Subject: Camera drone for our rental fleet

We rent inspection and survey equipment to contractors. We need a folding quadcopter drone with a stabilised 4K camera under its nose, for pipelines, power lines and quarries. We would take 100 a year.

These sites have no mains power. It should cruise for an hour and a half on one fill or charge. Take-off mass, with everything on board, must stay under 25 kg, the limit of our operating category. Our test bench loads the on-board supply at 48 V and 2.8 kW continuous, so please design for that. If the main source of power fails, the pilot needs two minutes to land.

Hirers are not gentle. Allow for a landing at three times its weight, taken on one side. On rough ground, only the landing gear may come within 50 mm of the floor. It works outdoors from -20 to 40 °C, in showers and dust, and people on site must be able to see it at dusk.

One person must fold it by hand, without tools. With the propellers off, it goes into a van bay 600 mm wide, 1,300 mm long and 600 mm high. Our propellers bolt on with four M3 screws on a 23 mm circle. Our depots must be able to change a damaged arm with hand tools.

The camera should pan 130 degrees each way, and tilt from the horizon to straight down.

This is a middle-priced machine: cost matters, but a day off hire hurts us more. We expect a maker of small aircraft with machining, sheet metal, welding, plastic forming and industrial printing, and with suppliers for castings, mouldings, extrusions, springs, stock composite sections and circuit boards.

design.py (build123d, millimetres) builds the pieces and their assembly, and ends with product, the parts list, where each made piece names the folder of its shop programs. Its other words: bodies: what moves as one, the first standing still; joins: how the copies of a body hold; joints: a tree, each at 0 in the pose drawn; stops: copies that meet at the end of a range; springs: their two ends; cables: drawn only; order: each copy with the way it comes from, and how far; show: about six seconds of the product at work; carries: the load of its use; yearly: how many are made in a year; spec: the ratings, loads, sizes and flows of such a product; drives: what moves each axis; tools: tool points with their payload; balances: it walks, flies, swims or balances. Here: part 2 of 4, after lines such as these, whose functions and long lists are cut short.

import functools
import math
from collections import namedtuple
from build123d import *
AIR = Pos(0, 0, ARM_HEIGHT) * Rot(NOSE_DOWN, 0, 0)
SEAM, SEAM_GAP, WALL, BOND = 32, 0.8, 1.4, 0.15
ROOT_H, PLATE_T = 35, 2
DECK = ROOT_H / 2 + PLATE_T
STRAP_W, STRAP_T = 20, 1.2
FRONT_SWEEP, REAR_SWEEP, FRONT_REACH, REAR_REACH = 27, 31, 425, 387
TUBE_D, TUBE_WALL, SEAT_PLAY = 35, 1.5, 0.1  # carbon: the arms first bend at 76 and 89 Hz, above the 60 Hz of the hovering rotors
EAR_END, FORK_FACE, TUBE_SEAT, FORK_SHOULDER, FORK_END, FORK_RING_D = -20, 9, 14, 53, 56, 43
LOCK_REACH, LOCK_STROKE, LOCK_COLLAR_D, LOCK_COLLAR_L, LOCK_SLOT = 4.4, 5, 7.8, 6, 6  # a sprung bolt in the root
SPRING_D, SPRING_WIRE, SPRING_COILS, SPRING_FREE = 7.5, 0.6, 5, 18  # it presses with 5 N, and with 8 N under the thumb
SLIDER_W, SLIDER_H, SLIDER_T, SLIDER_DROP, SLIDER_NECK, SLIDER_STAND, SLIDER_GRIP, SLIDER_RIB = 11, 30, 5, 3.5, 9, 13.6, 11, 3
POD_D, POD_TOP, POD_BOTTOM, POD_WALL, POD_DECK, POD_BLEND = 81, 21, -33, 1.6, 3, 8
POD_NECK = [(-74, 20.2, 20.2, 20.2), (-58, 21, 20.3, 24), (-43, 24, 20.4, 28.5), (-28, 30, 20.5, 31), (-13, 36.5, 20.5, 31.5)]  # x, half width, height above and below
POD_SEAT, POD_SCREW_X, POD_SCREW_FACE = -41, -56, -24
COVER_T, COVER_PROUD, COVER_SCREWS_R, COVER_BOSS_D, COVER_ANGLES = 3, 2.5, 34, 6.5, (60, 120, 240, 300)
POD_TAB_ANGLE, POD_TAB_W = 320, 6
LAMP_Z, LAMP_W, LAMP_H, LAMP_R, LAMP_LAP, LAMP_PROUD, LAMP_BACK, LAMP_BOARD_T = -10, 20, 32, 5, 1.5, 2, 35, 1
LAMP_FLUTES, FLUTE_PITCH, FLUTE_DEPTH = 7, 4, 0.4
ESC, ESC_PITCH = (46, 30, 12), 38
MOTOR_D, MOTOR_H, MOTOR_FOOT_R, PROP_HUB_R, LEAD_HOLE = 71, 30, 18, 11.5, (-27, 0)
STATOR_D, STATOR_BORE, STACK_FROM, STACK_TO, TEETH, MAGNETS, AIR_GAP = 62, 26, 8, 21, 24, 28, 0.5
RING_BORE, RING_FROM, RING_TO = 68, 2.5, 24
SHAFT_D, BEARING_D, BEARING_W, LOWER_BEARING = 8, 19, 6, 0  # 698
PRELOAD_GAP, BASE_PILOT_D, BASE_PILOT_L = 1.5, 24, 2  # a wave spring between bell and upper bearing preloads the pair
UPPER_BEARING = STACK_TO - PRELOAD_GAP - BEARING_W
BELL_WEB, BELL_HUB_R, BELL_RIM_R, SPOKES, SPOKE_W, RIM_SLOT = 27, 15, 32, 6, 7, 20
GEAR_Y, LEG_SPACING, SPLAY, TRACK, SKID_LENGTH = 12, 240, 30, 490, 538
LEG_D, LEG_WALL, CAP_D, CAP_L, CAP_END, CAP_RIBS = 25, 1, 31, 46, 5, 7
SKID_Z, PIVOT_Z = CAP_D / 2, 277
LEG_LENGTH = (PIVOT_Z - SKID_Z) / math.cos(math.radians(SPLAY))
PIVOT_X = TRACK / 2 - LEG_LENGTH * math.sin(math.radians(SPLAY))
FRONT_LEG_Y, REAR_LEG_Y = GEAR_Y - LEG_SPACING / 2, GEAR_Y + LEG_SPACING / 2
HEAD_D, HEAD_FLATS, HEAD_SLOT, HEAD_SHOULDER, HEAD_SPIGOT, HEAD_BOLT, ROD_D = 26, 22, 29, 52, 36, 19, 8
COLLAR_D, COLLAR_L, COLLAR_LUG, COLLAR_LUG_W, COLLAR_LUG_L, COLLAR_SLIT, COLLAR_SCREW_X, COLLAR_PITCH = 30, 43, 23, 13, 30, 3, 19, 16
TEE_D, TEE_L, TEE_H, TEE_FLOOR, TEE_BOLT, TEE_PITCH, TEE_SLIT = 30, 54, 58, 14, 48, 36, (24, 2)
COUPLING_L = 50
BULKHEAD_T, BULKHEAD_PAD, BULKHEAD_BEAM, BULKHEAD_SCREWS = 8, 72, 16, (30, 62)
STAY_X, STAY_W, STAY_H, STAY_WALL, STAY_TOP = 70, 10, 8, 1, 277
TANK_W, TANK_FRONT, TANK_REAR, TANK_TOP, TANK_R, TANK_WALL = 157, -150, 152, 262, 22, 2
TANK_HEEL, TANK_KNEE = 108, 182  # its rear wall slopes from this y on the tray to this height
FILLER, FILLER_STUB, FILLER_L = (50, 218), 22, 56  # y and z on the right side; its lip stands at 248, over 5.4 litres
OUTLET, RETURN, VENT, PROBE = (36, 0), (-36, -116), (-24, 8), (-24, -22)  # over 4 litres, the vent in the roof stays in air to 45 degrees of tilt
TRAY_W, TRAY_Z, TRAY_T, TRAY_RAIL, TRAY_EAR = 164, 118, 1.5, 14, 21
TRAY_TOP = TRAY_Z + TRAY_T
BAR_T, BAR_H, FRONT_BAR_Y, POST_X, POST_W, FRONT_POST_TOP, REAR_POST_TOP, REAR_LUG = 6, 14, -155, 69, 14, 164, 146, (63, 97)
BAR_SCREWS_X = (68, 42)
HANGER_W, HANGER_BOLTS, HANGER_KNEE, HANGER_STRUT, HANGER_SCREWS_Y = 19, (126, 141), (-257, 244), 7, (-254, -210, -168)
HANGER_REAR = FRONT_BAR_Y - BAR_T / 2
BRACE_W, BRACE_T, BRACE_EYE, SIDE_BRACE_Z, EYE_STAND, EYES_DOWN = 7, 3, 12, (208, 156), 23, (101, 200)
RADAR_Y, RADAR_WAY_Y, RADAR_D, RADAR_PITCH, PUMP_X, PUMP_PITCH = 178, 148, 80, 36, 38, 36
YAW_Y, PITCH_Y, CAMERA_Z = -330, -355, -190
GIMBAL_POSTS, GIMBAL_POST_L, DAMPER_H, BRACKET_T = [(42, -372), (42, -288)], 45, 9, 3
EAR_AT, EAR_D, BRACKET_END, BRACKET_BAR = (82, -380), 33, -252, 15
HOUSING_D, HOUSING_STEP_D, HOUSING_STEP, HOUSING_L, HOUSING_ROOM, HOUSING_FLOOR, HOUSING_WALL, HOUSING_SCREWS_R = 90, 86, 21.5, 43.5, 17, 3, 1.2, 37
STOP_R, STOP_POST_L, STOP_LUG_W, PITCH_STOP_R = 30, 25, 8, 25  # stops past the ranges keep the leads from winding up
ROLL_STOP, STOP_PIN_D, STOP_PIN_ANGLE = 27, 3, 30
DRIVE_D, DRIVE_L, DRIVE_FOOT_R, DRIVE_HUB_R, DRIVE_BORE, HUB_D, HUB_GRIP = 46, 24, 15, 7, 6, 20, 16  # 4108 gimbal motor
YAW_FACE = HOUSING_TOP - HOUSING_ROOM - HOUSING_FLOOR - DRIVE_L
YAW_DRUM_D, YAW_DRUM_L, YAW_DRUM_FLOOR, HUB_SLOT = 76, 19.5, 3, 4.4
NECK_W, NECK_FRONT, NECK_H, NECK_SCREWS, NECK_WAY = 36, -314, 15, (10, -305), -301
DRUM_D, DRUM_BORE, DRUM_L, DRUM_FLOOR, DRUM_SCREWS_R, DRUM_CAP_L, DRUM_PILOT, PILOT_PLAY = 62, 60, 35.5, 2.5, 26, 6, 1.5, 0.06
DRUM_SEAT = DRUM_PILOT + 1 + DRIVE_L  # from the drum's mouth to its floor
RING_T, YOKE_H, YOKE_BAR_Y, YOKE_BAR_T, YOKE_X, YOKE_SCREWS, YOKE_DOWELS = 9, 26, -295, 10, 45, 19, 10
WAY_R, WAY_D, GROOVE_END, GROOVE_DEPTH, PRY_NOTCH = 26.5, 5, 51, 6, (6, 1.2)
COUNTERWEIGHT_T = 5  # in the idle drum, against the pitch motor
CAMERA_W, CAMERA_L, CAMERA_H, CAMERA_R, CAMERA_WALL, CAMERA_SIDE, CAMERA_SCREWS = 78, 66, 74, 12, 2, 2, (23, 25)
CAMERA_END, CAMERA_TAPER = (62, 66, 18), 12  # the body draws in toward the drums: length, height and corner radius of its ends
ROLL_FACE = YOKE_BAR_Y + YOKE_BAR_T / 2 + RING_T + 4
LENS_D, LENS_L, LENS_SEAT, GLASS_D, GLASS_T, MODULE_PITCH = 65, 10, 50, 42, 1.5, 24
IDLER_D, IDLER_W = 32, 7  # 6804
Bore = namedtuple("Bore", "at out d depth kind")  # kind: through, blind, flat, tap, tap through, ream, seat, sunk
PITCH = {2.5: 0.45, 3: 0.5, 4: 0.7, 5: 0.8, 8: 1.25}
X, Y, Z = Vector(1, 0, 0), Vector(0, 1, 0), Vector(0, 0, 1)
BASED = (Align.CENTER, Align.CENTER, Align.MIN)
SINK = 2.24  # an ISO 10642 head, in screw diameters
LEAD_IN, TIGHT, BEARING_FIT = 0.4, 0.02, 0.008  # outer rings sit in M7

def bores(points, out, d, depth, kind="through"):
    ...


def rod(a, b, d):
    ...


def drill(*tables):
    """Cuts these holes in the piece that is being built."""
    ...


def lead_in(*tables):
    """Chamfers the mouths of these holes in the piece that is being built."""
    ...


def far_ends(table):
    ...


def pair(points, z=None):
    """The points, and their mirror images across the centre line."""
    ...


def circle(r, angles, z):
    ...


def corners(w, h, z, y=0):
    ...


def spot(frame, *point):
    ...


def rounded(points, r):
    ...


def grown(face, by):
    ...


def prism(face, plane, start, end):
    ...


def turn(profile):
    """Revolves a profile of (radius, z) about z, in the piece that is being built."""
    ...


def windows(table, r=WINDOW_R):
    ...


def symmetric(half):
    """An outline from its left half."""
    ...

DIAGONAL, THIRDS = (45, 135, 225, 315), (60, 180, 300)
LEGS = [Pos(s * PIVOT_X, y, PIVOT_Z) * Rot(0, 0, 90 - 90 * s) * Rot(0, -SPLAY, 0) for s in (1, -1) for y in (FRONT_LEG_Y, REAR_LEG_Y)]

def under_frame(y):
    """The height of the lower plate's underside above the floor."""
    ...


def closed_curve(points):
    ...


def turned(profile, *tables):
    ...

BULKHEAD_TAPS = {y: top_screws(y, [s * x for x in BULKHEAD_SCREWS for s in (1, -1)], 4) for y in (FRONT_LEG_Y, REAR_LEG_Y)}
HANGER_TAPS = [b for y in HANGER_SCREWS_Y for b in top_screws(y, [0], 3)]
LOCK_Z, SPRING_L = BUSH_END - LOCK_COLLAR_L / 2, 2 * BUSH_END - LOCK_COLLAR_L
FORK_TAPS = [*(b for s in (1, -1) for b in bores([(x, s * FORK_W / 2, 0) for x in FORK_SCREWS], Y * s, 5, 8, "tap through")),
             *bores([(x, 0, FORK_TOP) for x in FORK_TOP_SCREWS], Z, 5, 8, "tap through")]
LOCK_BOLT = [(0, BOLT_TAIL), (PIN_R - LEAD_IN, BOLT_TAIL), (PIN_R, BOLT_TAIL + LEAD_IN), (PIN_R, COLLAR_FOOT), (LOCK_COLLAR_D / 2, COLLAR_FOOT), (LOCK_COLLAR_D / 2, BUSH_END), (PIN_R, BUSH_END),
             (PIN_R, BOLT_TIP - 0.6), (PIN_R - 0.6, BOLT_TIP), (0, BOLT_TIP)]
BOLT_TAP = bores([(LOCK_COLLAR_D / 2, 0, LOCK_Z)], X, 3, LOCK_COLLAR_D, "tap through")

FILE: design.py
SLIDER_HOLE = bores([(LOCK_COLLAR_D / 2 + SLIDER_GRIP, 0, LOCK_Z)], X, 3.2, SLIDER_GRIP + 1)


def make_lock_bolt():
    """Shut in between two bushes. It springs into the fork's upper ear when the arm is open, and up behind that ear's end when it is folded."""
    return turned(LOCK_BOLT, BOLT_TAP)


def make_lock_slider():
    """The thumb pulls the bolt down by it; its neck runs in the root's slot."""
    face = SLIDER_STAND + SLIDER_T
    with BuildPart() as slider:
        with BuildSketch(Plane.YZ.offset(SLIDER_STAND)):
            with Locations((0, LOCK_Z - SLIDER_DROP)):
                RectangleRounded(SLIDER_W, SLIDER_H, 2)
        extrude(amount=SLIDER_T)
        with BuildSketch(Plane.YZ):
            with Locations((0, LOCK_Z + (LOCK_SLOT - SLIDER_NECK) / 2)):
                SlotOverall(SLIDER_NECK, LOCK_SLOT - 0.5, rotation=90)
        extrude(amount=SLIDER_STAND)
        Cylinder(LOCK_COLLAR_D / 2, ROOT_H, mode=Mode.SUBTRACT)
        with Locations(*((face, 0, LOCK_Z + k * SLIDER_RIB) for k in (-5, -4, -3, -2, 2, 3))):
            Cylinder(0.9, SLIDER_W, rotation=(90, 0, 0), mode=Mode.SUBTRACT)
        drill(SLIDER_HOLE, bores([(face, 0, LOCK_Z)], X, 6.2, face - SLIDER_HOLE[0].at.X, "flat"))
    return slider.part


def make_lock_spring():
    return sleeve(SPRING_D - 2 * SPRING_WIRE, SPRING_D, SPRING_L)


def tube(d, wall, start, end, *tables, plane=Plane.XY):
    """Stock carbon tube, which its maker cuts to length and drills."""
    with BuildPart() as piece:
        with BuildSketch(plane.offset(start)):
            Circle(d / 2)
            Circle(d / 2 - wall, mode=Mode.SUBTRACT)
        extrude(amount=end - start)
        drill(*tables)
    return piece.part


def arm_tube_holes(reach):
    return [*(Bore(X * b.at.X + b.out * (TUBE_D / 2), b.out, 5.2, 3, "through") for b in FORK_TAPS), *bores([(reach + POD_SCREW_X, 0, -TUBE_D / 2)], -Z, 5.2, 3)]


def make_front_arm_tube():
    return tube(TUBE_D, TUBE_WALL, TUBE_SEAT, FRONT_REACH + POD_SEAT, arm_tube_holes(FRONT_REACH), plane=Plane.YZ)


def make_rear_arm_tube():
    return tube(TUBE_D, TUBE_WALL, TUBE_SEAT, REAR_REACH + POD_SEAT, arm_tube_holes(REAR_REACH), plane=Plane.YZ)


COVER_SEAT = POD_BOTTOM - COVER_PROUD + COVER_T
POD_DECK_HOLES = [*bores(circle(MOTOR_FOOT_R, DIAGONAL, POD_TOP), Z, 4.3, POD_DECK), *bores([(0, 0, POD_TOP)], Z, BASE_PILOT_D, POD_DECK, "seat"), *bores([(*LEAD_HOLE, POD_TOP)], Z, 8, POD_DECK)]
POD_COVER_TAPS = bores(circle(COVER_SCREWS_R, COVER_ANGLES, COVER_SEAT), -Z, 3, 7, "tap")
POD_SCREW = bores([(POD_SCREW_X, 0, POD_SCREW_FACE)], -Z, 5, 9, "tap through")
POD_SPOT_FACE = bores([(POD_SCREW_X, 0, POD_SCREW_FACE - 3)], -Z, 8, 3, "flat")
POD_SOCKET = bores([(POD_NECK[0][0], 0, 0)], -X, TUBE_D + SEAT_PLAY, POD_SEAT - POD_NECK[0][0], "seat")


def lamp_outline(lap):
    return Pos(0, LAMP_Z) * grown(rounded([(s * LAMP_W / 2, t * LAMP_H / 2) for s, t in ((-1, -1), (1, -1), (1, 1), (-1, 1))], LAMP_R), lap)


def pod_body():
    """The pod's outside: a barrel, and a neck that flares from the tube into it."""
    turns = [k * math.pi / 12 for k in range(24)]
    sections = [closed_curve([Vector(x, half * math.sin(t), (above if math.cos(t) > 0 else below) * math.cos(t)) for t in turns]) for x, half, above, below in POD_NECK]
    with BuildPart() as body:
        Cylinder(POD_D / 2, 2 * (POD_TOP - POD_BOTTOM), rotation=(0, 0, 90))
        add(Solid.make_loft(sections))
        fillet(body.edges().filter_by(GeomType.BSPLINE).filter_by(lambda edge: edge.bounding_box().min.X > -POD_D / 2 - 1), POD_BLEND)
        with Locations((0, 0, POD_BOTTOM)):
            Box(2 * POD_D, 2 * POD_D, POD_TOP - POD_BOTTOM, align=BASED, mode=Mode.INTERSECT)
        with BuildSketch(Plane.XY.offset(POD_BOTTOM)):  # a tab beside the cover
            Circle(POD_D / 2)
            Circle(POD_D / 2 - POD_WALL, mode=Mode.SUBTRACT)
            with PolarLocations(POD_D / 2, 1, POD_TAB_ANGLE):
                Rectangle(POD_TAB_W, POD_TAB_W, mode=Mode.INTERSECT)
        extrude(amount=-COVER_PROUD)
    return body.part


def pod_room():
    with BuildPart() as room:
        with BuildSketch(Plane.XY.offset(COVER_SEAT)) as outline:
            Circle(POD_D / 2 - POD_WALL)
            for angle in COVER_ANGLES:
                with Locations(Rot(0, 0, angle) * Pos(COVER_SCREWS_R + 4, 0)):
                    SlotCenterToCenter(8, COVER_BOSS_D, mode=Mode.SUBTRACT)
            fillet(outline.vertices().filter_by(lambda v: v.Y and Vector(v.X, v.Y).length > POD_D / 2 - POD_WALL - 0.1), 1.5)
        extrude(amount=POD_TOP - POD_DECK - COVER_SEAT)
        fillet(room.edges().group_by(Axis.Z)[-1], 1)
        with Locations((0, 0, POD_BOTTOM - 1)):
            Cylinder(POD_D / 2 - POD_WALL, COVER_SEAT - POD_BOTTOM + 1, align=BASED)
    return room.part


POD_CORES = [rod((POD_NECK[0][0] - 40, 0, 0), (-POD_D / 2 + 7, 0, 0), TUBE_D - 3), prism(lamp_outline(0.01), Plane.YZ, LAMP_BACK, POD_D)]


def make_motor_pod():
    with BuildPart() as pod:
        add(pod_body())
        add([pod_room(), *POD_CORES], mode=Mode.SUBTRACT)
        drill(POD_SOCKET, POD_DECK_HOLES, POD_COVER_TAPS, POD_SPOT_FACE, POD_SCREW)
        lead_in(POD_SOCKET, POD_DECK_HOLES[4:5])
    return pod.part


COVER_R = POD_D / 2 - POD_WALL - 0.4
POD_COVER = [(0, 0), (COVER_R - 1.2, 0), (COVER_R, 1.2), (COVER_R, COVER_T), (0, COVER_T)]
COVER_HOLES = bores(circle(COVER_SCREWS_R, COVER_ANGLES, 0), -Z, 3.4, COVER_T, "sunk")
ESC_HOLES = bores(pair([(ESC_PITCH / 2, 0)], 0), -Z, 3.4, COVER_T, "sunk")


def make_pod_cover():
    return turned(POD_COVER, COVER_HOLES, ESC_HOLES)


def barrel(beyond):
    return rod((0, 0, POD_BOTTOM - 20), (0, 0, POD_TOP + 20), POD_D + 2 * beyond).rotate(Axis.Z, 180)


def lens_hollow():
    with BuildPart() as hollow:
        extrude(Plane.YZ.offset(LAMP_BACK) * lamp_outline(-1.7), amount=POD_D / 2 - 0.5 - LAMP_BACK, dir=X, taper=1)
        fillet(hollow.edges().group_by(Axis.X)[-1], 0.6)
    return hollow.part


def make_lamp_lens():
    with BuildPart() as lens:
        add(prism(lamp_outline(LAMP_LAP), Plane.YZ, LAMP_BACK, POD_D) & barrel(LAMP_PROUD))
        add(barrel(BOND), mode=Mode.SUBTRACT)
        with Locations(*((0, 0, LAMP_Z + (k - LAMP_FLUTES // 2) * FLUTE_PITCH) for k in range(LAMP_FLUTES))):
            Torus(POD_D / 2 + LAMP_PROUD + FLUTE_PITCH / 2 - FLUTE_DEPTH, FLUTE_PITCH / 2, rotation=(0, 0, 180), mode=Mode.SUBTRACT)
        extrude(Plane.YZ.offset(POD_D / 2 + 0.5) * lamp_outline(-0.1), amount=POD_D / 2 + 0.5 - LAMP_BACK, dir=-X, taper=1)
        add(lens_hollow(), mode=Mode.SUBTRACT)
    return lens.part


LAMP_BOARD, LAMP_PADS = (LAMP_W - 1, LAMP_H - 1, LAMP_R - 0.5), 10


def make_lamp_board():
    with BuildPart() as board:
        with BuildSketch():
            RectangleRounded(*LAMP_BOARD)
        extrude(amount=LAMP_BOARD_T)
    return board.part


# ---- Rotor motors
SEAT_R, TOWER_R, SPIGOT_R = (BEARING_D - BEARING_FIT) / 2, STATOR_BORE / 2 - 0.02, RING_BORE / 2 - 0.02
PILOT_R, JOURNAL_R = (BASE_PILOT_D - PILOT_PLAY) / 2, (SHAFT_D - BEARING_FIT) / 2  # the shaft slides in its bearings (g6), so no fitting force passes the balls
MOTOR_BASE = [(SEAT_R + 0.4, -BASE_PILOT_L), (PILOT_R - LEAD_IN, -BASE_PILOT_L), (PILOT_R, LEAD_IN - BASE_PILOT_L), (PILOT_R, 0), (MOTOR_D / 2 + 2, 0), (MOTOR_D / 2 + 2, 1.5), (22, 1.5), (22, 6), (14.5, 6),
              (14.5, STACK_FROM), (TOWER_R, STACK_FROM), (TOWER_R, STACK_TO - 0.5), (TOWER_R - 0.5, STACK_TO), (SEAT_R + 0.4, STACK_TO), (SEAT_R, STACK_TO - 0.4), (SEAT_R, UPPER_BEARING),
              (8, UPPER_BEARING), (8, LOWER_BEARING + BEARING_W), (SEAT_R, LOWER_BEARING + BEARING_W), (SEAT_R, 0.4 - BASE_PILOT_L)]
MOTOR_FOOT = bores(circle(MOTOR_FOOT_R, DIAGONAL, 0), -Z, 4, 6, "tap through")
MOTOR_LEAD_HOLE = bores([(*LEAD_HOLE, 0)], -Z, 8, 1.5)
MOTOR_BELL = [(SHAFT_D / 2, STACK_TO), (6.5, STACK_TO), (6.5, RING_TO - 2), (SPIGOT_R - 0.4, RING_TO - 2), (SPIGOT_R, RING_TO - 1.6), (SPIGOT_R, RING_TO), (MOTOR_D / 2 - 0.8, RING_TO),
              (MOTOR_D / 2, RING_TO + 0.8), (MOTOR_D / 2, MOTOR_H - 0.6), (MOTOR_D / 2 - 0.6, MOTOR_H), (5.5, MOTOR_H), (5.5, MOTOR_H - 1.5), (SHAFT_D / 2 + LEAD_IN, MOTOR_H - 1.5),
              (SHAFT_D / 2, MOTOR_H - 1.5 - LEAD_IN)]
PROP_HUB = bores(circle(PROP_HUB_R, DIAGONAL, MOTOR_H), Z, 3, MOTOR_H - RING_TO + 2, "tap through")
MOTOR_SHAFT = [(0, LOWER_BEARING), (SHAFT_D / 2 - 0.3, LOWER_BEARING), (JOURNAL_R, LOWER_BEARING + 0.3), (JOURNAL_R, STACK_TO + 0.2),
               (SHAFT_D / 2 + TIGHT, STACK_TO + 0.6), (SHAFT_D / 2 + TIGHT, MOTOR_H - 1.5), (5.4, MOTOR_H - 1.5), (5.4, MOTOR_H - 0.3), (5.1, MOTOR_H), (0, MOTOR_H)]
SHAFT_TAP = bores([(0, 0, LOWER_BEARING)], -Z, 5, 8.5, "tap")


def make_motor_base():
    return turned(MOTOR_BASE, MOTOR_FOOT, MOTOR_LEAD_HOLE)


def make_motor_bell():
    """Balanced to G 2.5 together with its shaft and magnet ring, by epoxy in the recess."""
    with BuildPart() as bell:
        turn(MOTOR_BELL)
        with BuildSketch(Plane.XY.offset(STACK_TO)):
            Circle(BELL_RIM_R)
            Circle(BELL_HUB_R, mode=Mode.SUBTRACT)
            with PolarLocations(MOTOR_D / 2, SPOKES, 180 / SPOKES):
                Rectangle(12, RIM_SLOT)
        extrude(amount=BELL_WEB - STACK_TO, mode=Mode.SUBTRACT)
        with BuildSketch(Plane.XY.offset(BELL_WEB)) as vents:
            Circle(BELL_RIM_R)
            Circle(BELL_HUB_R + 3, mode=Mode.SUBTRACT)
            with PolarLocations(MOTOR_D / 4, SPOKES):
                Rectangle(MOTOR_D / 2, SPOKE_W, mode=Mode.SUBTRACT)
            fillet(vents.vertices(), 3.2)
        extrude(amount=MOTOR_H - BELL_WEB, mode=Mode.SUBTRACT)
        drill(PROP_HUB)
    return bell.part


def make_motor_shaft():
    return turned(MOTOR_SHAFT, SHAFT_TAP)


def make_stator():
    with BuildPart() as stator:
        with BuildSketch(Plane.XY.offset(STACK_FROM)):
            Circle(STATOR_D / 2)
            Circle(STATOR_BORE / 2, mode=Mode.SUBTRACT)
            with PolarLocations(STATOR_D / 2, TEETH, start_angle=180 / TEETH):
                Rectangle(18, 2.6, mode=Mode.SUBTRACT)
        extrude(amount=STACK_TO - STACK_FROM)
        with BuildSketch(Plane.XY.offset(STACK_FROM - 2.5)):
            with PolarLocations(STATOR_D / 2 - 5, TEETH):
                Rectangle(6.5, 5.4)
        extrude(amount=STACK_TO - STACK_FROM + 5)
    return stator.part


def make_magnet_ring():
    inner = STATOR_D / 2 + AIR_GAP
    with BuildPart() as ring:
        turn([(RING_BORE / 2, RING_FROM), (MOTOR_D / 2, RING_FROM), (MOTOR_D / 2, RING_TO), (RING_BORE / 2, RING_TO)])
        with BuildSketch(Plane.XY.offset(STACK_FROM)):
            with PolarLocations(inner + 1.5, MAGNETS):
                Rectangle(3, 5.6)
        extrude(amount=STACK_TO - STACK_FROM)
    return ring.part


# ---- Landing gear: in a leg's pieces z runs up the leg to the pivot, and x outboard
HEAD_END, LEG_END = -HEAD_SHOULDER - HEAD_SPIGOT, TEE_FLOOR - LEG_LENGTH
SPIGOT = LEG_D / 2 - LEG_WALL - 0.05
LEG_HEAD = [(10, HEAD_END), (SPIGOT - 0.5, HEAD_END), (SPIGOT, HEAD_END + 0.5), (SPIGOT, -HEAD_SHOULDER), (HEAD_D / 2, -HEAD_SHOULDER), (HEAD_D / 2, 0), (0, 0),
            (0, -HEAD_SLOT - 5), (10, -HEAD_SLOT - 5)]
HEAD_HOLES = [*bores([(0, -HEAD_FLATS / 2, 0)], -Y, ROD_D, HEAD_FLATS, "ream"), *bores([(0, -HEAD_FLATS / 2, -HEAD_BOLT)], -Y, 4.1, HEAD_FLATS)]


def head_cuts():
    """The slot for the bulkhead, and a flat on each side."""
    width = BULKHEAD_T + 0.2
    with BuildSketch(Plane.YZ) as cuts:
        with GridLocations((HEAD_FLATS + width) / 2, 1, 3, 1):
            RectangleRounded(width, 2 * HEAD_SLOT, 3.2)
    return cuts.sketch


def make_leg_head():
    with BuildPart() as head:
        turn(LEG_HEAD)
        Sphere(HEAD_D / 2, arc_size1=0, align=(Align.CENTER, Align.CENTER, Align.MIN))
        extrude(head_cuts(), amount=HEAD_D, dir=X, both=True, mode=Mode.SUBTRACT)
        drill(HEAD_HOLES)
        lead_in(HEAD_HOLES[:1])
    return head.part


COLLAR_MID = -HEAD_SHOULDER - COLLAR_L / 2
COLLAR_SPOTS = [(COLLAR_SCREW_X, COLLAR_MID + s * COLLAR_PITCH / 2) for s in (1, -1)]
COLLAR_HOLES = bores([(x, -COLLAR_LUG_W / 2, z) for x, z in COLLAR_SPOTS], -Y, 3.2, COLLAR_LUG_W / 2)
COLLAR_TAPS = bores([(x, COLLAR_LUG_W / 2, z) for x, z in COLLAR_SPOTS], Y, 3, COLLAR_LUG_W / 2, "tap through")


COLLAR_SEAT = bores([(0, 0, -HEAD_SHOULDER)], Z, LEG_D, COLLAR_L, "seat")


def collar_outline():
    with BuildSketch() as outline:
        Circle(COLLAR_D / 2)
        Rectangle(COLLAR_LUG, COLLAR_LUG_W, align=(Align.MIN, Align.CENTER))
        fillet(outline.vertices().filter_by(lambda v: 0 < v.X < COLLAR_D / 2), 4.2)
    return outline.sketch.face()


def make_leg_collar():
    with BuildPart() as collar:
        add(prism(collar_outline(), Plane.XY, COLLAR_MID - COLLAR_LUG_L / 2, COLLAR_MID + COLLAR_LUG_L / 2))
        with Locations((0, 0, COLLAR_MID)):
            Cylinder(COLLAR_D / 2, COLLAR_L)
        drill(COLLAR_SEAT, COLLAR_HOLES, COLLAR_TAPS)
        lead_in(COLLAR_SEAT, far_ends(COLLAR_SEAT))
        with Locations((COLLAR_LUG / 2, 0, COLLAR_MID)):
            Box(COLLAR_LUG, COLLAR_SLIT, COLLAR_L, mode=Mode.SUBTRACT)
    return collar.part


TEE_BOLT_HOLE = bores([(TEE_D / 2, 0, TEE_BOLT)], X, 4.3, TEE_D)  # the bolt is a cross pin: its locknut is only snug on the hollow leg
LEG_HOLES = bores([(LEG_D / 2, 0, TEE_BOLT - LEG_LENGTH)], X, 4.2, LEG_D)
EYE_HOLES = bores([(-LEG_D / 2, 0, -down) for down in EYES_DOWN], -X, 6, 3)


def make_front_leg_tube():
    return tube(LEG_D, LEG_WALL, LEG_END, -HEAD_SHOULDER, LEG_HOLES)


def make_rear_leg_tube():
    return tube(LEG_D, LEG_WALL, LEG_END, -HEAD_SHOULDER, LEG_HOLES, EYE_HOLES)


OUTBOARD = Vector(math.cos(math.radians(SPLAY)), 0, -math.sin(math.radians(SPLAY)))
TEE_HOLES = bores([OUTBOARD * (TEE_D / 2 - 0.5) + Y * (s * TEE_PITCH / 2) for s in (1, -1)], OUTBOARD, 3.1, 4)
SKID_HOLES = bores([(LEG_D / 2, y + s * TEE_PITCH / 2, 0) for y in (-LEG_SPACING / 2, LEG_SPACING / 2) for s in (1, -1)], X, 2.3, 3)


def make_skid_tee():
    with BuildPart() as tee:
        Cylinder(TEE_D / 2, TEE_L, rotation=(90, 0, -90))
        Cylinder(TEE_D / 2 - 0.3, TEE_H, align=BASED, rotation=(0, 0, 90))
        add([rod(b.at, b.at - b.out * 3, 7) for b in TEE_BOLT_HOLE + far_ends(TEE_BOLT_HOLE)])
        add([rod(b.at, b.at + b.out * 2, 6) for b in TEE_HOLES], mode=Mode.SUBTRACT)
        with BuildSketch(Plane((0, 0, 0), x_dir=Y, z_dir=OUTBOARD)):  # the adhesive goes in here
            SlotOverall(*TEE_SLIT)
        extrude(amount=TEE_D, mode=Mode.SUBTRACT)
        Cylinder(LEG_D / 2 + SEAT_PLAY, TEE_L, rotation=(90, 0, 0), mode=Mode.SUBTRACT)
        drill(bores([(0, 0, TEE_H)], Z, LEG_D + 2 * SEAT_PLAY, TEE_H - TEE_FLOOR), TEE_BOLT_HOLE, TEE_HOLES)
    return tee.part


def make_skid_tube():
    return tube(LEG_D, LEG_WALL, CAP_END - SKID_LENGTH / 2, SKID_LENGTH / 2 - CAP_END, SKID_HOLES, plane=Plane.XZ)


RIB = (CAP_L - 6) / CAP_RIBS
SKID_CAP = [(2.5, 0), (CAP_D / 2 - 3, 0), (CAP_D / 2 - 0.8, 1.2), (CAP_D / 2, 3.5),
            *((CAP_D / 2 - deep, 6 + (k + t) * RIB) for k in range(CAP_RIBS) for deep, t in ((0, 0), (1, 0.12), (1, 0.3), (0, 0.42))),
            (CAP_D / 2, CAP_L - 0.6), (CAP_D / 2 - 0.6, CAP_L), (LEG_D / 2 - 0.15, CAP_L), (LEG_D / 2 - 0.15, CAP_END), (2.5, CAP_END)]


def make_skid_cap():
    return turned(SKID_CAP)


ROD_L = LEG_SPACING / 2 + HEAD_FLATS / 2 - 1
ROD_TAP = bores([(0, 0, 0)], Z, 4, 9, "tap")


ROD_BAR = 7.94  # 5/16 inch ground bar
PIVOT_ROD = [(0, 0), (ROD_BAR / 2 - LEAD_IN, 0), (ROD_BAR / 2, -LEAD_IN), (ROD_BAR / 2, LEAD_IN - ROD_L), (ROD_BAR / 2 - LEAD_IN, -ROD_L), (0, -ROD_L)]


def make_pivot_rod():
    return turned(PIVOT_ROD, ROD_TAP)


HALF_COUPLING = [(ROD_D / 2, COUPLING_L / 2 - LEAD_IN), (ROD_D / 2 + LEAD_IN, COUPLING_L / 2), (9, COUPLING_L / 2), (9.5, COUPLING_L / 2 - 0.5), (9.5, COUPLING_L / 2 - 14), (7.5, COUPLING_L / 2 - 14)]
ROD_COUPLING = [*((r, -z) for r, z in HALF_COUPLING), *HALF_COUPLING[::-1]]
COUPLING_TAPS = bores([(9.5, 0, s * (COUPLING_L / 2 - 7)) for s in (1, -1)], X, 5, 7, "tap through")


def make_rod_coupling():
    return turned(ROD_COUPLING, COUPLING_TAPS)


HEAD_BOLT_AT = spot(LEGS[0], 0, 0, -HEAD_BOLT)

def bulkhead_holes(y):
    return [*bores(pair([(PIVOT_X, y - BULKHEAD_T / 2, PIVOT_Z)]), -Y, ROD_D, BULKHEAD_T, "ream"), *bores(pair([(HEAD_BOLT_AT.X, y - BULKHEAD_T / 2, HEAD_BOLT_AT.Z)]), -Y, 4.1, BULKHEAD_T),
            *bores(pair([(STAY_X, y, STAY_TOP)]), -Z, 4, 10, "tap"), *BULKHEAD_TAPS[y]]


def bulkhead_outline(top):
    """A beam under the frame, and a tongue for each leg head."""
    on_leg = lambda x, down: tuple(spot(LEGS[0], x, 0, -down))[::2]
    half = [(BULKHEAD_PAD, top), on_leg(11, -6), on_leg(7.5, HEAD_SLOT - 3), on_leg(-9, HEAD_SLOT - 3), (PIVOT_X - 12, STAY_TOP - 4), (PIVOT_X - 16, STAY_TOP), (STAY_X - 8, STAY_TOP),
            (STAY_X - 16, top - BULKHEAD_BEAM)]
    return rounded(symmetric(half), 3)


def bulkhead(y):
    with BuildPart() as plate:
        add(prism(bulkhead_outline(under_frame(y) + 1), Plane.XZ, -y - BULKHEAD_T / 2, -y + BULKHEAD_T / 2))
        split(bisect_by=Plane(AIR).offset(-DECK), keep=Keep.BOTTOM)
        drill(bulkhead_holes(y))
    return plate.part


def make_front_bulkhead():
    return bulkhead(FRONT_LEG_Y)


def make_rear_bulkhead():
    return bulkhead(REAR_LEG_Y)


STAY_L = LEG_SPACING + 14
STAY_ACCESS = bores([(0, s * LEG_SPACING / 2, -STAY_H) for s in (1, -1)], -Z, 7.5, STAY_WALL)  # the heads pass the lower wall and clamp the upper one
STAY_HOLES = bores([(0, b.at.Y, 0) for b in STAY_ACCESS], Z, 4.3, STAY_WALL)


def make_gear_stay():
    with BuildPart() as stay:
        with Locations((0, 0, -STAY_H)):
            Box(STAY_W, STAY_L, STAY_H, align=BASED)
        with Locations((0, 0, -STAY_H / 2)):
            Box(STAY_W - 2 * STAY_WALL, STAY_L, STAY_H - 2 * STAY_WALL, mode=Mode.SUBTRACT)
        drill(STAY_ACCESS, STAY_HOLES)
    return stay.part


# ---- Tank and cradle
TANK_HOLES = [Bore(Vector(p), out, d, TANK_WALL + 1, "through") for p, out, d in (((-TANK_W / 2, *FILLER), -X, 32), ((*OUTLET, TRAY_TOP), -Z, 12), ((*RETURN, TANK_TOP), Z, 8),
                                                                                 ((*VENT, TANK_TOP), Z, 12), ((*PROBE, TANK_TOP), Z, 12))]
TANK_SIDE = [(TANK_FRONT, TRAY_TOP), (TANK_HEEL, TRAY_TOP), (TANK_REAR, TANK_KNEE), (TANK_REAR, TANK_TOP), (TANK_FRONT, TANK_TOP)]


def tank_body(inset=0):
    with BuildPart() as body:
        with BuildSketch(Plane.YZ):
            Polygon(*TANK_SIDE, align=None)
            if inset:
                offset(amount=-inset, kind=Kind.INTERSECTION)
        extrude(amount=TANK_W / 2 - inset, both=True)
        fillet(body.edges(), TANK_R - inset)
    return body.part


def make_fuel_tank():
    with BuildPart() as tank:
        add(tank_body())
        add(tank_body(TANK_WALL), mode=Mode.SUBTRACT)
        drill(TANK_HOLES)
    return tank.part


TRAY_FRONT, TRAY_REAR = HANGER_REAR - 1, REAR_LEG_Y + BAR_T / 2
STRAP_ENDS = (TANK_FRONT - STRAP_T / 2, TANK_HEEL + STRAP_T / 2)
BAR_TAPS = {y: bores(pair([(x, y)], TRAY_TOP), -Z, 3, 7.5, "tap") for x, y in zip(BAR_SCREWS_X, (FRONT_BAR_Y, REAR_LEG_Y))}
RADAR_HOLES = bores(pair([(RADAR_PITCH / 2, RADAR_Y)], TRAY_TOP), Z, 3.4, TRAY_T)
RAIL_HOLES, RAIL_EYE, RAIL_SLOT = [TRAY_FRONT + 44, *range(-60, 100, 34), TRAY_REAR - 16], (TRAY_FRONT + 9, 9), (-82, 24)  # y; y and diameter; y and length


def tray_floor():
    """The tray from above, between its bends."""
    half = TRAY_W / 2 - 2 * TRAY_T
    with BuildSketch() as floor:
        Polygon((-half, TRAY_FRONT), (half, TRAY_FRONT), (half, TRAY_REAR), (-half, TRAY_REAR), align=None)
        with Locations((0, RADAR_Y - 24)):
            RectangleRounded(RADAR_PITCH + 16, 76, 12)
        add(windows([*pair([(38, -82, 52, 92), (38, 0, 52, 48), (38, 67, 52, 62)]), (0, RADAR_Y, 10, 10), *((0, y + 0.9 * s, STRAP_W + 3, 3) for y, s in zip(STRAP_ENDS, (1, -1)))]), mode=Mode.SUBTRACT)
        with Locations(*pair([(REAR_LUG[0], TRAY_REAR)])):
            RectangleRounded(POST_W + 8, 2 * BAR_T + 4, 1.5, mode=Mode.SUBTRACT)
        with Locations(*((b.at.X, b.at.Y) for b in (*RADAR_HOLES, *BAR_TAPS[FRONT_BAR_Y], *BAR_TAPS[REAR_LEG_Y]))):
            Circle(1.7, mode=Mode.SUBTRACT)
    return floor.sketch.face()


def tray_rail():
    """A side rail from the side, from its bend upward."""
    front, rear, rail, ear = TRAY_FRONT, TRAY_REAR, TRAY_RAIL - 2 * TRAY_T, TRAY_EAR - 2 * TRAY_T
    with BuildSketch() as side:
        Polygon((front, 0), (rear, 0), (rear, ear), (rear - 26, ear), (rear - 36, rail), (front + 66, rail), (front + 56, ear), (front, ear), align=None)
        fillet(side.vertices().filter_by(lambda v: v.Y > 1), 3)
        with Locations(*((y, 6.5 if front + 66 < y < rear - 36 else 10) for y in RAIL_HOLES)):
            Circle(2.2, mode=Mode.SUBTRACT)
        with Locations((RAIL_EYE[0], ear / 2)):
            Circle(RAIL_EYE[1] / 2, mode=Mode.SUBTRACT)
        with Locations((RAIL_SLOT[0], 6.5)):
            SlotOverall(RAIL_SLOT[1], 3, mode=Mode.SUBTRACT)
    return side.sketch.face()


def make_cradle_tray():
    half = TRAY_W / 2
    with BuildPart() as tray:
        add(prism(tray_floor(), Plane.XY, TRAY_Z, TRAY_TOP))
        for s in (1, -1):
            with BuildSketch(Plane.XZ.offset(-TRAY_FRONT)):
                with Locations((s * (half - 2 * TRAY_T), TRAY_Z + 2 * TRAY_T)):
                    Circle(2 * TRAY_T)
                    Circle(TRAY_T, mode=Mode.SUBTRACT)
                    with Locations((s * TRAY_T, -TRAY_T)):
                        Rectangle(2 * TRAY_T, 2 * TRAY_T, mode=Mode.INTERSECT)
            extrude(amount=TRAY_FRONT - TRAY_REAR)
            add(prism(Pos(0, TRAY_Z + 2 * TRAY_T) * tray_rail(), Plane.YZ, s * half, s * (half - TRAY_T)))
    return tray.part


BAR_TOP = TRAY_TOP + BAR_H
HANGER_FRONT = HANGER_REAR - HANGER_W
PUMP_HOLES = bores([(PUMP_X + s * PUMP_PITCH / 2, HANGER_REAR, TRAY_TOP + 7) for s in (1, -1)], -Y, 3, BAR_T, "tap through")
FRONT_BAR_HOLES = [*bores([*((0, HANGER_REAR, z) for z in HANGER_BOLTS), (POST_X, HANGER_REAR, SIDE_BRACE_Z[1])], -Y, 3, BAR_T, "tap through"), *PUMP_HOLES, *BAR_TAPS[FRONT_BAR_Y]]
BRACE_FEET = [(POST_X + 3, REAR_POST_TOP - 7), REAR_LUG]
REAR_BAR_HOLES = bores(pair([(x, TRAY_REAR, z) for x, z in BRACE_FEET]), Y, 4, BAR_T, "tap through")


def cross_bar(half, y, holes):
    with BuildPart() as bar:
        add(prism(rounded(symmetric(half), 3), Plane.XZ, -y - BAR_T / 2, -y + BAR_T / 2))
        drill(*([b] for b in holes))
    return bar.part


def make_front_cross_bar():
    out, inner = POST_X + POST_W / 2, POST_X - POST_W / 2
    return cross_bar([(out, TRAY_TOP), (out, FRONT_POST_TOP), (inner, FRONT_POST_TOP), (inner, BAR_TOP), (14, BAR_TOP), (7, HANGER_BOLTS[1] + 7)], FRONT_BAR_Y, FRONT_BAR_HOLES)


def make_rear_cross_bar():
    x, z = REAR_LUG
    half = [(x - POST_W / 2, TRAY_TOP), (x - POST_W / 2, z - 7), (x + POST_W / 2, z - 7), (x + POST_W / 2, TRAY_TOP + 2), (POST_X + 10, TRAY_TOP + 2), (POST_X + 10, REAR_POST_TOP),
            (POST_X - 6, REAR_POST_TOP), (POST_X - 14, BAR_TOP)]
    return cross_bar(half, REAR_LEG_Y, REAR_BAR_HOLES + BAR_TAPS[REAR_LEG_Y])


HANGER_HOLES = bores([(0, HANGER_FRONT, z) for z in HANGER_BOLTS], -Y, 3.2, HANGER_W)
HANGER_BRACE_HOLE = bores([(0, HANGER_REAR, SIDE_BRACE_Z[0])], Y, 3.2, HANGER_W)


def make_hanger():
    (knee_y, knee_z), foot, half = HANGER_KNEE, SIDE_BRACE_Z[0] - 18, HANGER_STRUT / 2
    back, beam = knee_y - half, lambda y: (y, under_frame(y) - BULKHEAD_BEAM)
    outline = [(HANGER_REAR, TRAY_TOP), (HANGER_REAR, under_frame(HANGER_REAR)), (back, under_frame(back)), (back, knee_z - 2), (HANGER_FRONT, foot - 5), (HANGER_FRONT, TRAY_TOP)]
    window = [(HANGER_FRONT, foot + 4), beam(HANGER_FRONT), beam(knee_y + half), (knee_y + half, knee_z + 2)]
    with BuildPart() as hanger:
        add(prism(rounded(outline, 2) - rounded(window, 3), Plane.YZ, -BAR_T / 2, BAR_T / 2))
        drill(HANGER_HOLES, HANGER_BRACE_HOLE, HANGER_TAPS)
    return hanger.part


EYES = [leg * Pos(-EYE_STAND, 0, -down) for down in EYES_DOWN for leg in LEGS[1::2]]  # upper left, upper right, lower left, lower right
BRACE_ENDS = [(Vector(s * x, TRAY_REAR, z), eye.position + Y * (BAR_T / 2)) for (x, z), eyes in zip(BRACE_FEET, (EYES[:2], EYES[2:])) for s, eye in zip((1, -1), eyes)]
BRACE_ENDS.append((Vector(0, HANGER_FRONT, SIDE_BRACE_Z[0]), Vector(POST_X, HANGER_FRONT, SIDE_BRACE_Z[1])))
BRACES = [Location(Plane(a, x_dir=b - a, z_dir=Y if a.Y > 0 else -Y)) for a, b in BRACE_ENDS]


def brace(ends, hole):
    length = (ends[1] - ends[0]).length
    with BuildPart() as link:
        with BuildSketch() as outline:
            with Locations((length / 2, 0)):
                Rectangle(length, BRACE_W)
            with Locations((0, 0), (length, 0)):
                Circle(BRACE_EYE / 2)
            fillet(outline.vertices().filter_by(lambda v: abs(v.Y) > 1), 6)
            with Locations((0, 0), (length, 0)):
                Circle(hole / 2, mode=Mode.SUBTRACT)
        extrude(amount=BRACE_T)
    return link.part


def make_upper_brace():
    return brace(BRACE_ENDS[0], 4.3)


def make_lower_brace():
    return brace(BRACE_ENDS[2], 4.3)


def make_side_brace():
    return brace(BRACE_ENDS[4], 3.4)


# ---- Gimbal
HOUSING_TAPS = bores(circle(HOUSING_SCREWS_R, DIAGONAL, HOUSING_ROOM), -Z, 3, HOUSING_FLOOR, "tap through")


def make_gimbal_bracket():
    x, y = EAR_AT
    with BuildPart() as bracket:
        with BuildSketch() as outline:
            with Locations(*pair([(x, (y + BRACKET_END) / 2)])):
                Rectangle(BRACKET_BAR, BRACKET_END - y)
            with Locations(*((0, post_y) for _, post_y in GIMBAL_POSTS)):
                Rectangle(2 * x, BRACKET_BAR)
            with Locations(*pair([EAR_AT])):
                Circle(EAR_D / 2)
            with Locations((0, YAW_Y)):
                Circle(HOUSING_D / 2)
            fillet(outline.vertices().filter_by(lambda v: v.Y > BRACKET_END - 1), 6)
            for d, points in ((15, pair([EAR_AT])), (36, [(0, YAW_Y)]), (7, pair([(x, BRACKET_END - 12), (x, YAW_Y)])),
                              (3.4, [*pair(GIMBAL_POSTS), *((b.at.X, YAW_Y + b.at.Y) for b in HOUSING_TAPS)])):
                with Locations(*points):
                    Circle(d / 2, mode=Mode.SUBTRACT)
        extrude(amount=BRACKET_T)
    return bracket.part


def foot_holes(z, out, grip):
    return bores(circle(DRIVE_FOOT_R, DIAGONAL, z), out, 2.7, grip)


def hub_holes(z):
    return bores(circle(DRIVE_HUB_R, DIAGONAL, z), -Z, 2.7, HUB_GRIP)


FLOOR = HOUSING_ROOM + HOUSING_FLOOR
YAW_HOUSING = [(HOUSING_D / 2 - HOUSING_WALL, 0), (HOUSING_D / 2, 0), (HOUSING_D / 2, HOUSING_STEP - 0.6), (HOUSING_D / 2 - 0.6, HOUSING_STEP), (HOUSING_STEP_D / 2, HOUSING_STEP),
               (HOUSING_STEP_D / 2, HOUSING_L - 0.4), (HOUSING_STEP_D / 2 - 0.4, HOUSING_L), (HOUSING_STEP_D / 2 - HOUSING_WALL, HOUSING_L), (HOUSING_STEP_D / 2 - HOUSING_WALL, FLOOR), (8, FLOOR),
               (8, HOUSING_ROOM), (HOUSING_D / 2 - HOUSING_WALL, HOUSING_ROOM)]
HOUSING_FOOT = foot_holes(HOUSING_ROOM, -Z, HOUSING_FLOOR)
CONTROLLER_HOLES = bores(pair([(STOP_R, 0)], FLOOR), Z, 2.7, HOUSING_FLOOR)
HOUSING_STOP = bores([(0, -STOP_R, HOUSING_ROOM)], -Z, 4.2, HOUSING_FLOOR)


def make_yaw_housing():
    return turned(YAW_HOUSING, HOUSING_TAPS, HOUSING_FOOT, CONTROLLER_HOLES, HOUSING_STOP)


YAW_R = YAW_DRUM_D / 2
YAW_CUP = [(DRIVE_BORE / 2, 0), (YAW_R - 1.5, 0), (YAW_R, 1.5), (YAW_R, 9.5), (YAW_R - 0.7, 9.5), (YAW_R - 0.7, 11), (YAW_R, 11), (YAW_R, YAW_DRUM_L), (DRIVE_D / 2 + 2, YAW_DRUM_L), (DRIVE_D / 2 + 2, HUB_GRIP),
           (DRIVE_BORE / 2, HUB_GRIP)]
NECK_HOLES = bores(pair([(NECK_SCREWS[0], NECK_SCREWS[1] - YAW_Y)], YAW_DRUM_FLOOR), Z, 3.2, YAW_DRUM_FLOOR)
YAW_WAY = bores([(0, NECK_WAY - YAW_Y, YAW_DRUM_FLOOR)], Z, 5, YAW_DRUM_FLOOR)


def yaw_room():
    """The room round the hub; a lug on its front wall meets the housing's post."""
    with BuildSketch() as room:
        Circle(YAW_R - 1.6)
        with Locations((0, -YAW_R)):
            RectangleRounded(STOP_LUG_W, 2 * (YAW_R - STOP_R + 4), 2, mode=Mode.SUBTRACT)
        fillet(room.vertices().filter_by(lambda v: v.Y < -STOP_R - 4), 4.2)
        Circle(HUB_D / 2 + 1, mode=Mode.SUBTRACT)
    return room.sketch.face()


def make_yaw_drum():
    with BuildPart() as drum:
        turn(YAW_CUP)
        with BuildSketch(Plane.XY.offset(YAW_DRUM_FLOOR)):
            add(yaw_room())
            with Locations((0, HUB_D / 2)):
                Rectangle(HUB_SLOT, HUB_D)  # the leads leave the hollow shaft here
        extrude(amount=YAW_DRUM_L, mode=Mode.SUBTRACT)
        drill(hub_holes(0), NECK_HOLES, YAW_WAY)
    return drum.part


RING_TAPS = bores(circle(DRUM_SCREWS_R, THIRDS, RING_T), Z, 3, RING_T, "tap through")
RING_WAY = bores([(WAY_R, 0, RING_T)], Z, WAY_D, RING_T)
STOP_PIN_R = (YOKE_H + STOP_PIN_D) / 2 / math.cos(math.radians(ROLL_STOP + STOP_PIN_ANGLE))  # the yoke bar's edge meets these pins
RING_STOPS = bores(circle(STOP_PIN_R, (STOP_PIN_ANGLE, -STOP_PIN_ANGLE), RING_T), Z, STOP_PIN_D, RING_T)
RING_SEAT, RING_BORE_HOLE = bores([(0, 0, RING_T)], Z, IDLER_D - TIGHT, IDLER_W, "seat"), bores([(0, 0, RING_T)], Z, IDLER_D - 3, RING_T)
RING_LIGHTENING = bores(circle(23, (90, 120, 150, 210, 240, 270), RING_T), Z, 9, RING_T)


def motor_ring(length, width):
    """A ring with a pilot for a motor drum, at the end of an arm."""
    with BuildPart() as ring:
        with BuildSketch() as outline:
            Circle(DRUM_D / 2)
            Rectangle(length, width, align=(Align.MIN, Align.CENTER))
            fillet(outline.vertices().filter_by(lambda v: 0 < v.X < DRUM_D / 2), 6.5)
        extrude(amount=RING_T - DRUM_PILOT)
        Cylinder((DRUM_BORE - PILOT_PLAY) / 2, RING_T, align=BASED)
        chamfer(ring.edges().group_by(Axis.Z)[-1], LEAD_IN)
        drill(RING_SEAT, RING_BORE_HOLE, RING_TAPS, RING_WAY, RING_STOPS, RING_LIGHTENING)
        lead_in(RING_SEAT)
    return ring.part


NECK_TOP, NECK_BACK = YAW_FACE - HUB_GRIP - CAMERA_Z, ROLL_FACE - 1 - RING_T
NECK_TAPS = bores([(NECK_TOP, s * NECK_SCREWS[0], NECK_SCREWS[1] - NECK_BACK) for s in (1, -1)], X, 3, 7, "tap")
NECK_HOLE = bores([(NECK_TOP, 0, NECK_WAY - NECK_BACK)], X, 5, NECK_H)


def make_yaw_arm():
    with BuildPart() as arm:
        add(motor_ring(NECK_TOP, NECK_W))
        with Locations((NECK_TOP - NECK_H / 2, 0, NECK_FRONT - NECK_BACK)):
            Box(NECK_H, NECK_W, NECK_BACK - NECK_FRONT, align=BASED)
        drill(NECK_TAPS, NECK_HOLE)
    return arm.part


YOKE_HOLES = bores([(YOKE_BAR_Y - PITCH_Y, s * YOKE_SCREWS / 2, RING_T - DRUM_PILOT) for s in (1, -1)], Z, 3.2, RING_T - DRUM_PILOT)
ARM_DOWELS = bores([(YOKE_BAR_Y - PITCH_Y, s * YOKE_DOWELS / 2, RING_T - DRUM_PILOT) for s in (1, -1)], Z, 2.02, RING_T - DRUM_PILOT, "ream")  # it slips over the dowels of the yoke bar


def make_yoke_arm():
    with BuildPart() as arm:
        add(motor_ring(YOKE_BAR_Y + YOKE_BAR_T / 2 - PITCH_Y, YOKE_H))
        with BuildSketch():  # the lead is bedded in this groove, clear of the camera's screws
            SlotCenterPoint(((WAY_R + GROOVE_END) / 2, 0), (GROOVE_END, 0), WAY_D)
        extrude(amount=GROOVE_DEPTH, mode=Mode.SUBTRACT)
        drill(YOKE_HOLES, ARM_DOWELS)
    return arm.part


BAR_HUB = ROLL_FACE - YOKE_BAR_Y + YOKE_BAR_T / 2
YOKE_TAPS = [b for s in (1, -1) for b in bores([(s * YOKE_X, t * YOKE_SCREWS / 2, YOKE_BAR_T / 2) for t in (1, -1)], X * s, 3, 7.5, "tap")]
BAR_DOWELS = [b for s in (1, -1) for b in bores([(s * YOKE_X, t * YOKE_DOWELS / 2, YOKE_BAR_T / 2) for t in (1, -1)], X * s, 2, 7, "ream")]
HUB_WAY = bores([(0, 0, BAR_HUB)], Z, DRIVE_BORE, HUB_GRIP)


def make_yoke_bar():
    with BuildPart() as bar:
        Box(2 * YOKE_X, YOKE_H, YOKE_BAR_T, align=BASED)
        Cylinder(HUB_D / 2, BAR_HUB, align=BASED)
        with BuildSketch():
            RectangleRounded(2 * YOKE_X - 24, YOKE_H - 4, 5)
        extrude(amount=BAR_HUB - HUB_GRIP, mode=Mode.SUBTRACT)
        drill(hub_holes(BAR_HUB - HUB_GRIP), HUB_WAY, YOKE_TAPS, BAR_DOWELS)
    return bar.part


DRUM_R = DRUM_D / 2
MOTOR_DRUM = [(DRUM_BORE / 2, 0), (DRUM_R - 0.3, 0), (DRUM_R, 0.3), (DRUM_R, 11.5), (DRUM_R - 0.3, 11.5), (DRUM_R - 0.3, 13), (DRUM_R, 13), (DRUM_R, DRUM_L - 0.3), (DRUM_R - 0.3, DRUM_L),
              (DRUM_BORE / 2, DRUM_L), (DRUM_BORE / 2, DRUM_SEAT + DRUM_FLOOR), (8, DRUM_SEAT + DRUM_FLOOR), (8, DRUM_SEAT), (DRUM_BORE / 2, DRUM_SEAT)]
DRUM_FOOT = foot_holes(DRUM_SEAT + DRUM_FLOOR, Z, DRUM_FLOOR)
DRUM_HOLES = bores(circle(DRUM_SCREWS_R, THIRDS, DRUM_SEAT + DRUM_FLOOR), Z, 3.2, DRUM_FLOOR)
DRUM_WAY = bores([(WAY_R, 0, DRUM_SEAT + DRUM_FLOOR)], Z, WAY_D, DRUM_FLOOR)
CAP_R = (DRUM_BORE + 0.09) / 2  # twice the turning tolerance; both thin walls spring
DRUM_CAP = [(CAP_R - 1, -3), (CAP_R - 0.4, -3), (CAP_R, -2.2), (CAP_R, 0), (DRUM_R, 0), (DRUM_R, DRUM_CAP_L - 1), (DRUM_R - 1, DRUM_CAP_L), (0, DRUM_CAP_L), (0, DRUM_CAP_L - 1),
            (CAP_R - 1, DRUM_CAP_L - 1)]


def make_motor_drum():
    with BuildPart() as drum:
        turn(MOTOR_DRUM)
        with Locations((DRUM_R, 0, DRUM_L)):  # a blade lifts the cap here
            Box(4, PRY_NOTCH[0], 2 * PRY_NOTCH[1], mode=Mode.SUBTRACT)
        drill(DRUM_FOOT, DRUM_HOLES, DRUM_WAY)
    return drum.part


COUNTERWEIGHT = [(0, 0), (DRIVE_D / 2 - LEAD_IN, 0), (DRIVE_D / 2, LEAD_IN), (DRIVE_D / 2, COUNTERWEIGHT_T), (0, COUNTERWEIGHT_T)]
WEIGHT_TAPS = bores(circle(DRIVE_FOOT_R, DIAGONAL, 0), -Z, 2.5, COUNTERWEIGHT_T, "tap through")


def make_roll_counterweight():
    return turned(COUNTERWEIGHT, WEIGHT_TAPS)


def make_drum_cap():
    return turned(DRUM_CAP)


SIDE_HOLES = bores(corners(2 * CAMERA_SCREWS[0], 2 * CAMERA_SCREWS[1], CAMERA_SIDE), Z, 2.5, CAMERA_SIDE)
SIDE_STOP = bores([(-PITCH_STOP_R, 0, CAMERA_SIDE)], Z, 3.2, CAMERA_SIDE)
SIDE_WAY = bores([(0, 0, HUB_GRIP)], Z, DRIVE_BORE, HUB_GRIP)
MODULE_HOLES = bores([(x, CAMERA_L / 2, z) for x, z, _ in corners(MODULE_PITCH, MODULE_PITCH, 0)], Y, 2.8, CAMERA_WALL)


def make_camera_side():
    with BuildPart() as side:
        with BuildSketch():
            RectangleRounded(*CAMERA_END)
        extrude(amount=CAMERA_SIDE)
        Cylinder(HUB_D / 2 - 0.01, HUB_GRIP, align=BASED)
        chamfer(side.edges().group_by(Axis.Z)[-1], LEAD_IN)
        drill(hub_holes(0), SIDE_WAY, SIDE_HOLES, SIDE_STOP)
    return side.part


def camera_hull(inset=0):
    middle, half = (CAMERA_L, CAMERA_H, CAMERA_R), CAMERA_W / 2
    with BuildPart() as hull:
        for x, (length, height, r) in ((-half, CAMERA_END), (CAMERA_TAPER - half, middle), (half - CAMERA_TAPER, middle), (half, CAMERA_END)):
            with BuildSketch(Plane.YZ.offset(x)):
                RectangleRounded(length - 2 * inset, height - 2 * inset, r - inset)
        loft(ruled=True)
    return hull.part


def make_camera_body():
    pilots = [b for s in (1, -1) for b in bores([(s * CAMERA_W / 2, y, z) for y, z, _ in corners(2 * CAMERA_SCREWS[0], 2 * CAMERA_SCREWS[1], 0)], X * s, 1.75, 9, "flat")]
    outside, inside = camera_hull(), camera_hull(CAMERA_WALL)
    with BuildPart() as body:
        add(outside)
        add(inside, mode=Mode.SUBTRACT)
        add([rod(b.at, b.at - b.out * (b.depth + 2), 7) for b in pilots])
        drill(bores([(0, -CAMERA_L / 2, 0)], -Y, LENS_SEAT, 5), MODULE_HOLES, pilots)
    return body.part


GLASS_SEAT = LENS_L - 4 - GLASS_T
LENS_BARREL = [(GLASS_D / 2 - 3, -4), (LENS_SEAT / 2 - 0.6, -4), (LENS_SEAT / 2 - 0.2, -3.5), (LENS_SEAT / 2 - 0.2, 0), (LENS_D / 2, 0), (LENS_D / 2, LENS_L - 3.5), (LENS_D / 2 - 3.5, LENS_L),
               (LENS_D / 2 - 6.5, LENS_L), (GLASS_D / 2 + 2, LENS_L - 3), (GLASS_D / 2 + 0.2, LENS_L - 3), (GLASS_D / 2 + 0.2, GLASS_SEAT), (GLASS_D / 2 - 3, GLASS_SEAT)]


def make_lens_barrel():
    return turned(LENS_BARREL)


# ---- Standard parts
def socket_screw(profile, key, deep):
    with BuildPart() as screw:
        turn(profile)
        with BuildSketch(Plane.XY.offset(max(z for _, z in profile))):
            RegularPolygon(key / 2, 6, major_radius=False)
        extrude(amount=-deep, mode=Mode.SUBTRACT)
    return screw.part


def shank(d, length):
    return [(0, -length), (0.38 * d, -length), (d / 2, 0.12 * d - length)]


@functools.cache
def cap_screw(d, length):  # ISO 4762
    head, key = {2.5: (4.5, 2), 3: (5.5, 2.5), 4: (7, 3)}[d]
    return socket_screw([*shank(d, length), (d / 2, 0), (head / 2, 0), (head / 2, 0.9 * d), (head / 2 - 0.1 * d, d), (0, d)], key, 0.55 * d)


@functools.cache
def button_screw(d, length):  # ISO 7380
    head, key = {2.5: (4.7, 1.5), 3: (5.7, 2), 4: (7.6, 2.5), 5: (9.5, 3)}[d]
    return socket_screw([*shank(d, length), (d / 2, 0), (head / 2, 0), (head / 2, 0.08 * d), (0.45 * head, 0.22 * d), (0.62 * key, 0.55 * d), (0, 0.55 * d)], key, 0.33 * d)


@functools.cache
def sunk_screw(d, length):  # ISO 10642
    return socket_screw([*shank(d, length), (d / 2, (1 - SINK) * d / 2), (SINK * d / 2, 0), (0, 0)], 2, 1.1)


@functools.cache
def set_screw(d, length):  # ISO 4026
    return socket_screw([*shank(d, length), (d / 2, 0), (0, 0)], d / 2, 3)


@functools.cache
def tapping_screw(d, length):
    head = 1.9 * d
    return socket_screw([(0, -length), (0.1 * d, -length), (d / 2, 0.8 * d - length), (d / 2, 0), (head / 2, 0), (head / 2, 0.48 * d), (0.62 * d, 0.83 * d), (0, 0.83 * d)], 0.6 * d, 0.45 * d)


@functools.cache
def sleeve(bore, outside, length, start=0):
    return turned([(bore / 2, start), (outside / 2, start), (outside / 2, start + length), (bore / 2, start + length)])


@functools.cache
def race(bore, outside, width):
    with BuildPart() as ring:
        add(sleeve(bore, outside, width))
        chamfer(ring.edges().filter_by(GeomType.CIRCLE), 0.3)
    return ring.part


@functools.cache
def grommet(hole, length):
    return sleeve(0.85 * hole, hole + 0.2, length, -length)


@functools.cache
def spring_pin(length):  # ISO 8752
    return sleeve(0.6 * STOP_PIN_D, STOP_PIN_D + 2 * TIGHT, length, -length)


@functools.cache
def clinch_nut(d):
    shank, body, height = {3: (4.2, 6.3, 1.5), 4: (5.4, 7.9, 2)}[d]
    return turned([(d / 2, -0.9), (shank / 2, -0.9), (shank / 2, 0), (body / 2, 0), (body / 2, height), (d / 2, height)])


def hexagon(flats, bore, length, crown=0):
    with BuildPart() as part:
        with BuildSketch():
            RegularPolygon(flats / 2, 6, major_radius=False)
        extrude(amount=length - crown)
        Cylinder(0.45 * flats, length, align=BASED)
        Hole(bore / 2)
    return part.part


def female(d, start, end):
    return {"male": False, "d": d, "pitch": PITCH[d], "from": (0, 0, start), "to": (0, 0, end)}


def male(d, start, end):
    return {**female(d, start, end), "male": True}


# ---- Bought units, to their catalogue sizes
def socket(at, out, d):
    """Where a lead of diameter d is plugged in."""
    return Bore(Vector(at), out, d, 3, "socket")


def add_sockets(table):
    """Puts these keyed sockets on the unit that is being built."""
    for b in table.values():
        plane, w, h = Plane(b.at, x_dir=Y if b.out.X else X, z_dir=b.out), b.d / 2 + 2, b.d / 2 + 0.5
        add(prism(rounded(symmetric([(w + 1, -h - 1), (w + 1, h + 1)]), 0), plane, -b.depth, b.depth))
        add(prism(rounded(symmetric([(w, -h), (w, h - 1), (w - 1, h)]), 0), plane, 0, b.depth), mode=Mode.SUBTRACT)


def block(size, r, *tables, fins=0, sockets=None):
    with BuildPart() as unit:
        Box(*size, align=BASED)
        fillet(unit.edges().filter_by(Axis.Z), r)
        if fins:
            with Locations((0, 0, size[2])):
                with GridLocations(size[0] / (fins + 1), 1, fins, 1):
                    Box(size[0] / (fins + 1) / 2, size[1], size[2] / 2, mode=Mode.SUBTRACT)
        add_sockets(sockets or {})
        drill(*tables)
    return unit.part


ESC_TAPS = bores(pair([(ESC_PITCH / 2, 0)], 0), -Z, 3, 6, "tap through")
PILOT_PAD, PILOT, RECTIFIER, RADIO, BREAKER, RECEIVER_D, RECEIVER_H = (44, 74, 3), (44, 78, 14), (88, 66, 34), (54, 68, 20), (44, 60, 20), 70, 12
SHUNT, SHUNT_EAR_W, SHUNT_SEAT_D, SHUNT_SEAT_L = (40, 28, 12), 12, 4.6, 2
MAIN_LEAD = 6.5  # 8 AWG
ESC_SOCKETS = {"power": socket((-6, -3, ESC[2]), Z, 5), "signal": socket((-16, 8, ESC[2]), Z, 3)}
PILOT_SOCKETS = {name: socket((14 * (k % 3 - 1), 30 if k < 3 else -30, PILOT[2]), Z, 3) for k, name in enumerate(("GNSS", "power", "altimeter", "fuel level", "radio", "generator"))}
RECTIFIER_SOCKETS = {"alternator": socket((-RECTIFIER[0] / 2, -10, 10), -X, 6), "bus": socket((-RECTIFIER[0] / 2, 10, 10), -X, 7), "shunt": socket((-RECTIFIER[0] / 2, 14, 21), -X, 3),
                     **{name: socket((RECTIFIER[0] / 2, 14 * (k - 1), 10), X, 3) for k, name in enumerate(("pump", "switch", "servo"))},
                     **{name: socket((x, RECTIFIER[1] / 2, 10), Y, 3) for name, x in (("ignition", -30), ("pilot", 30))}}
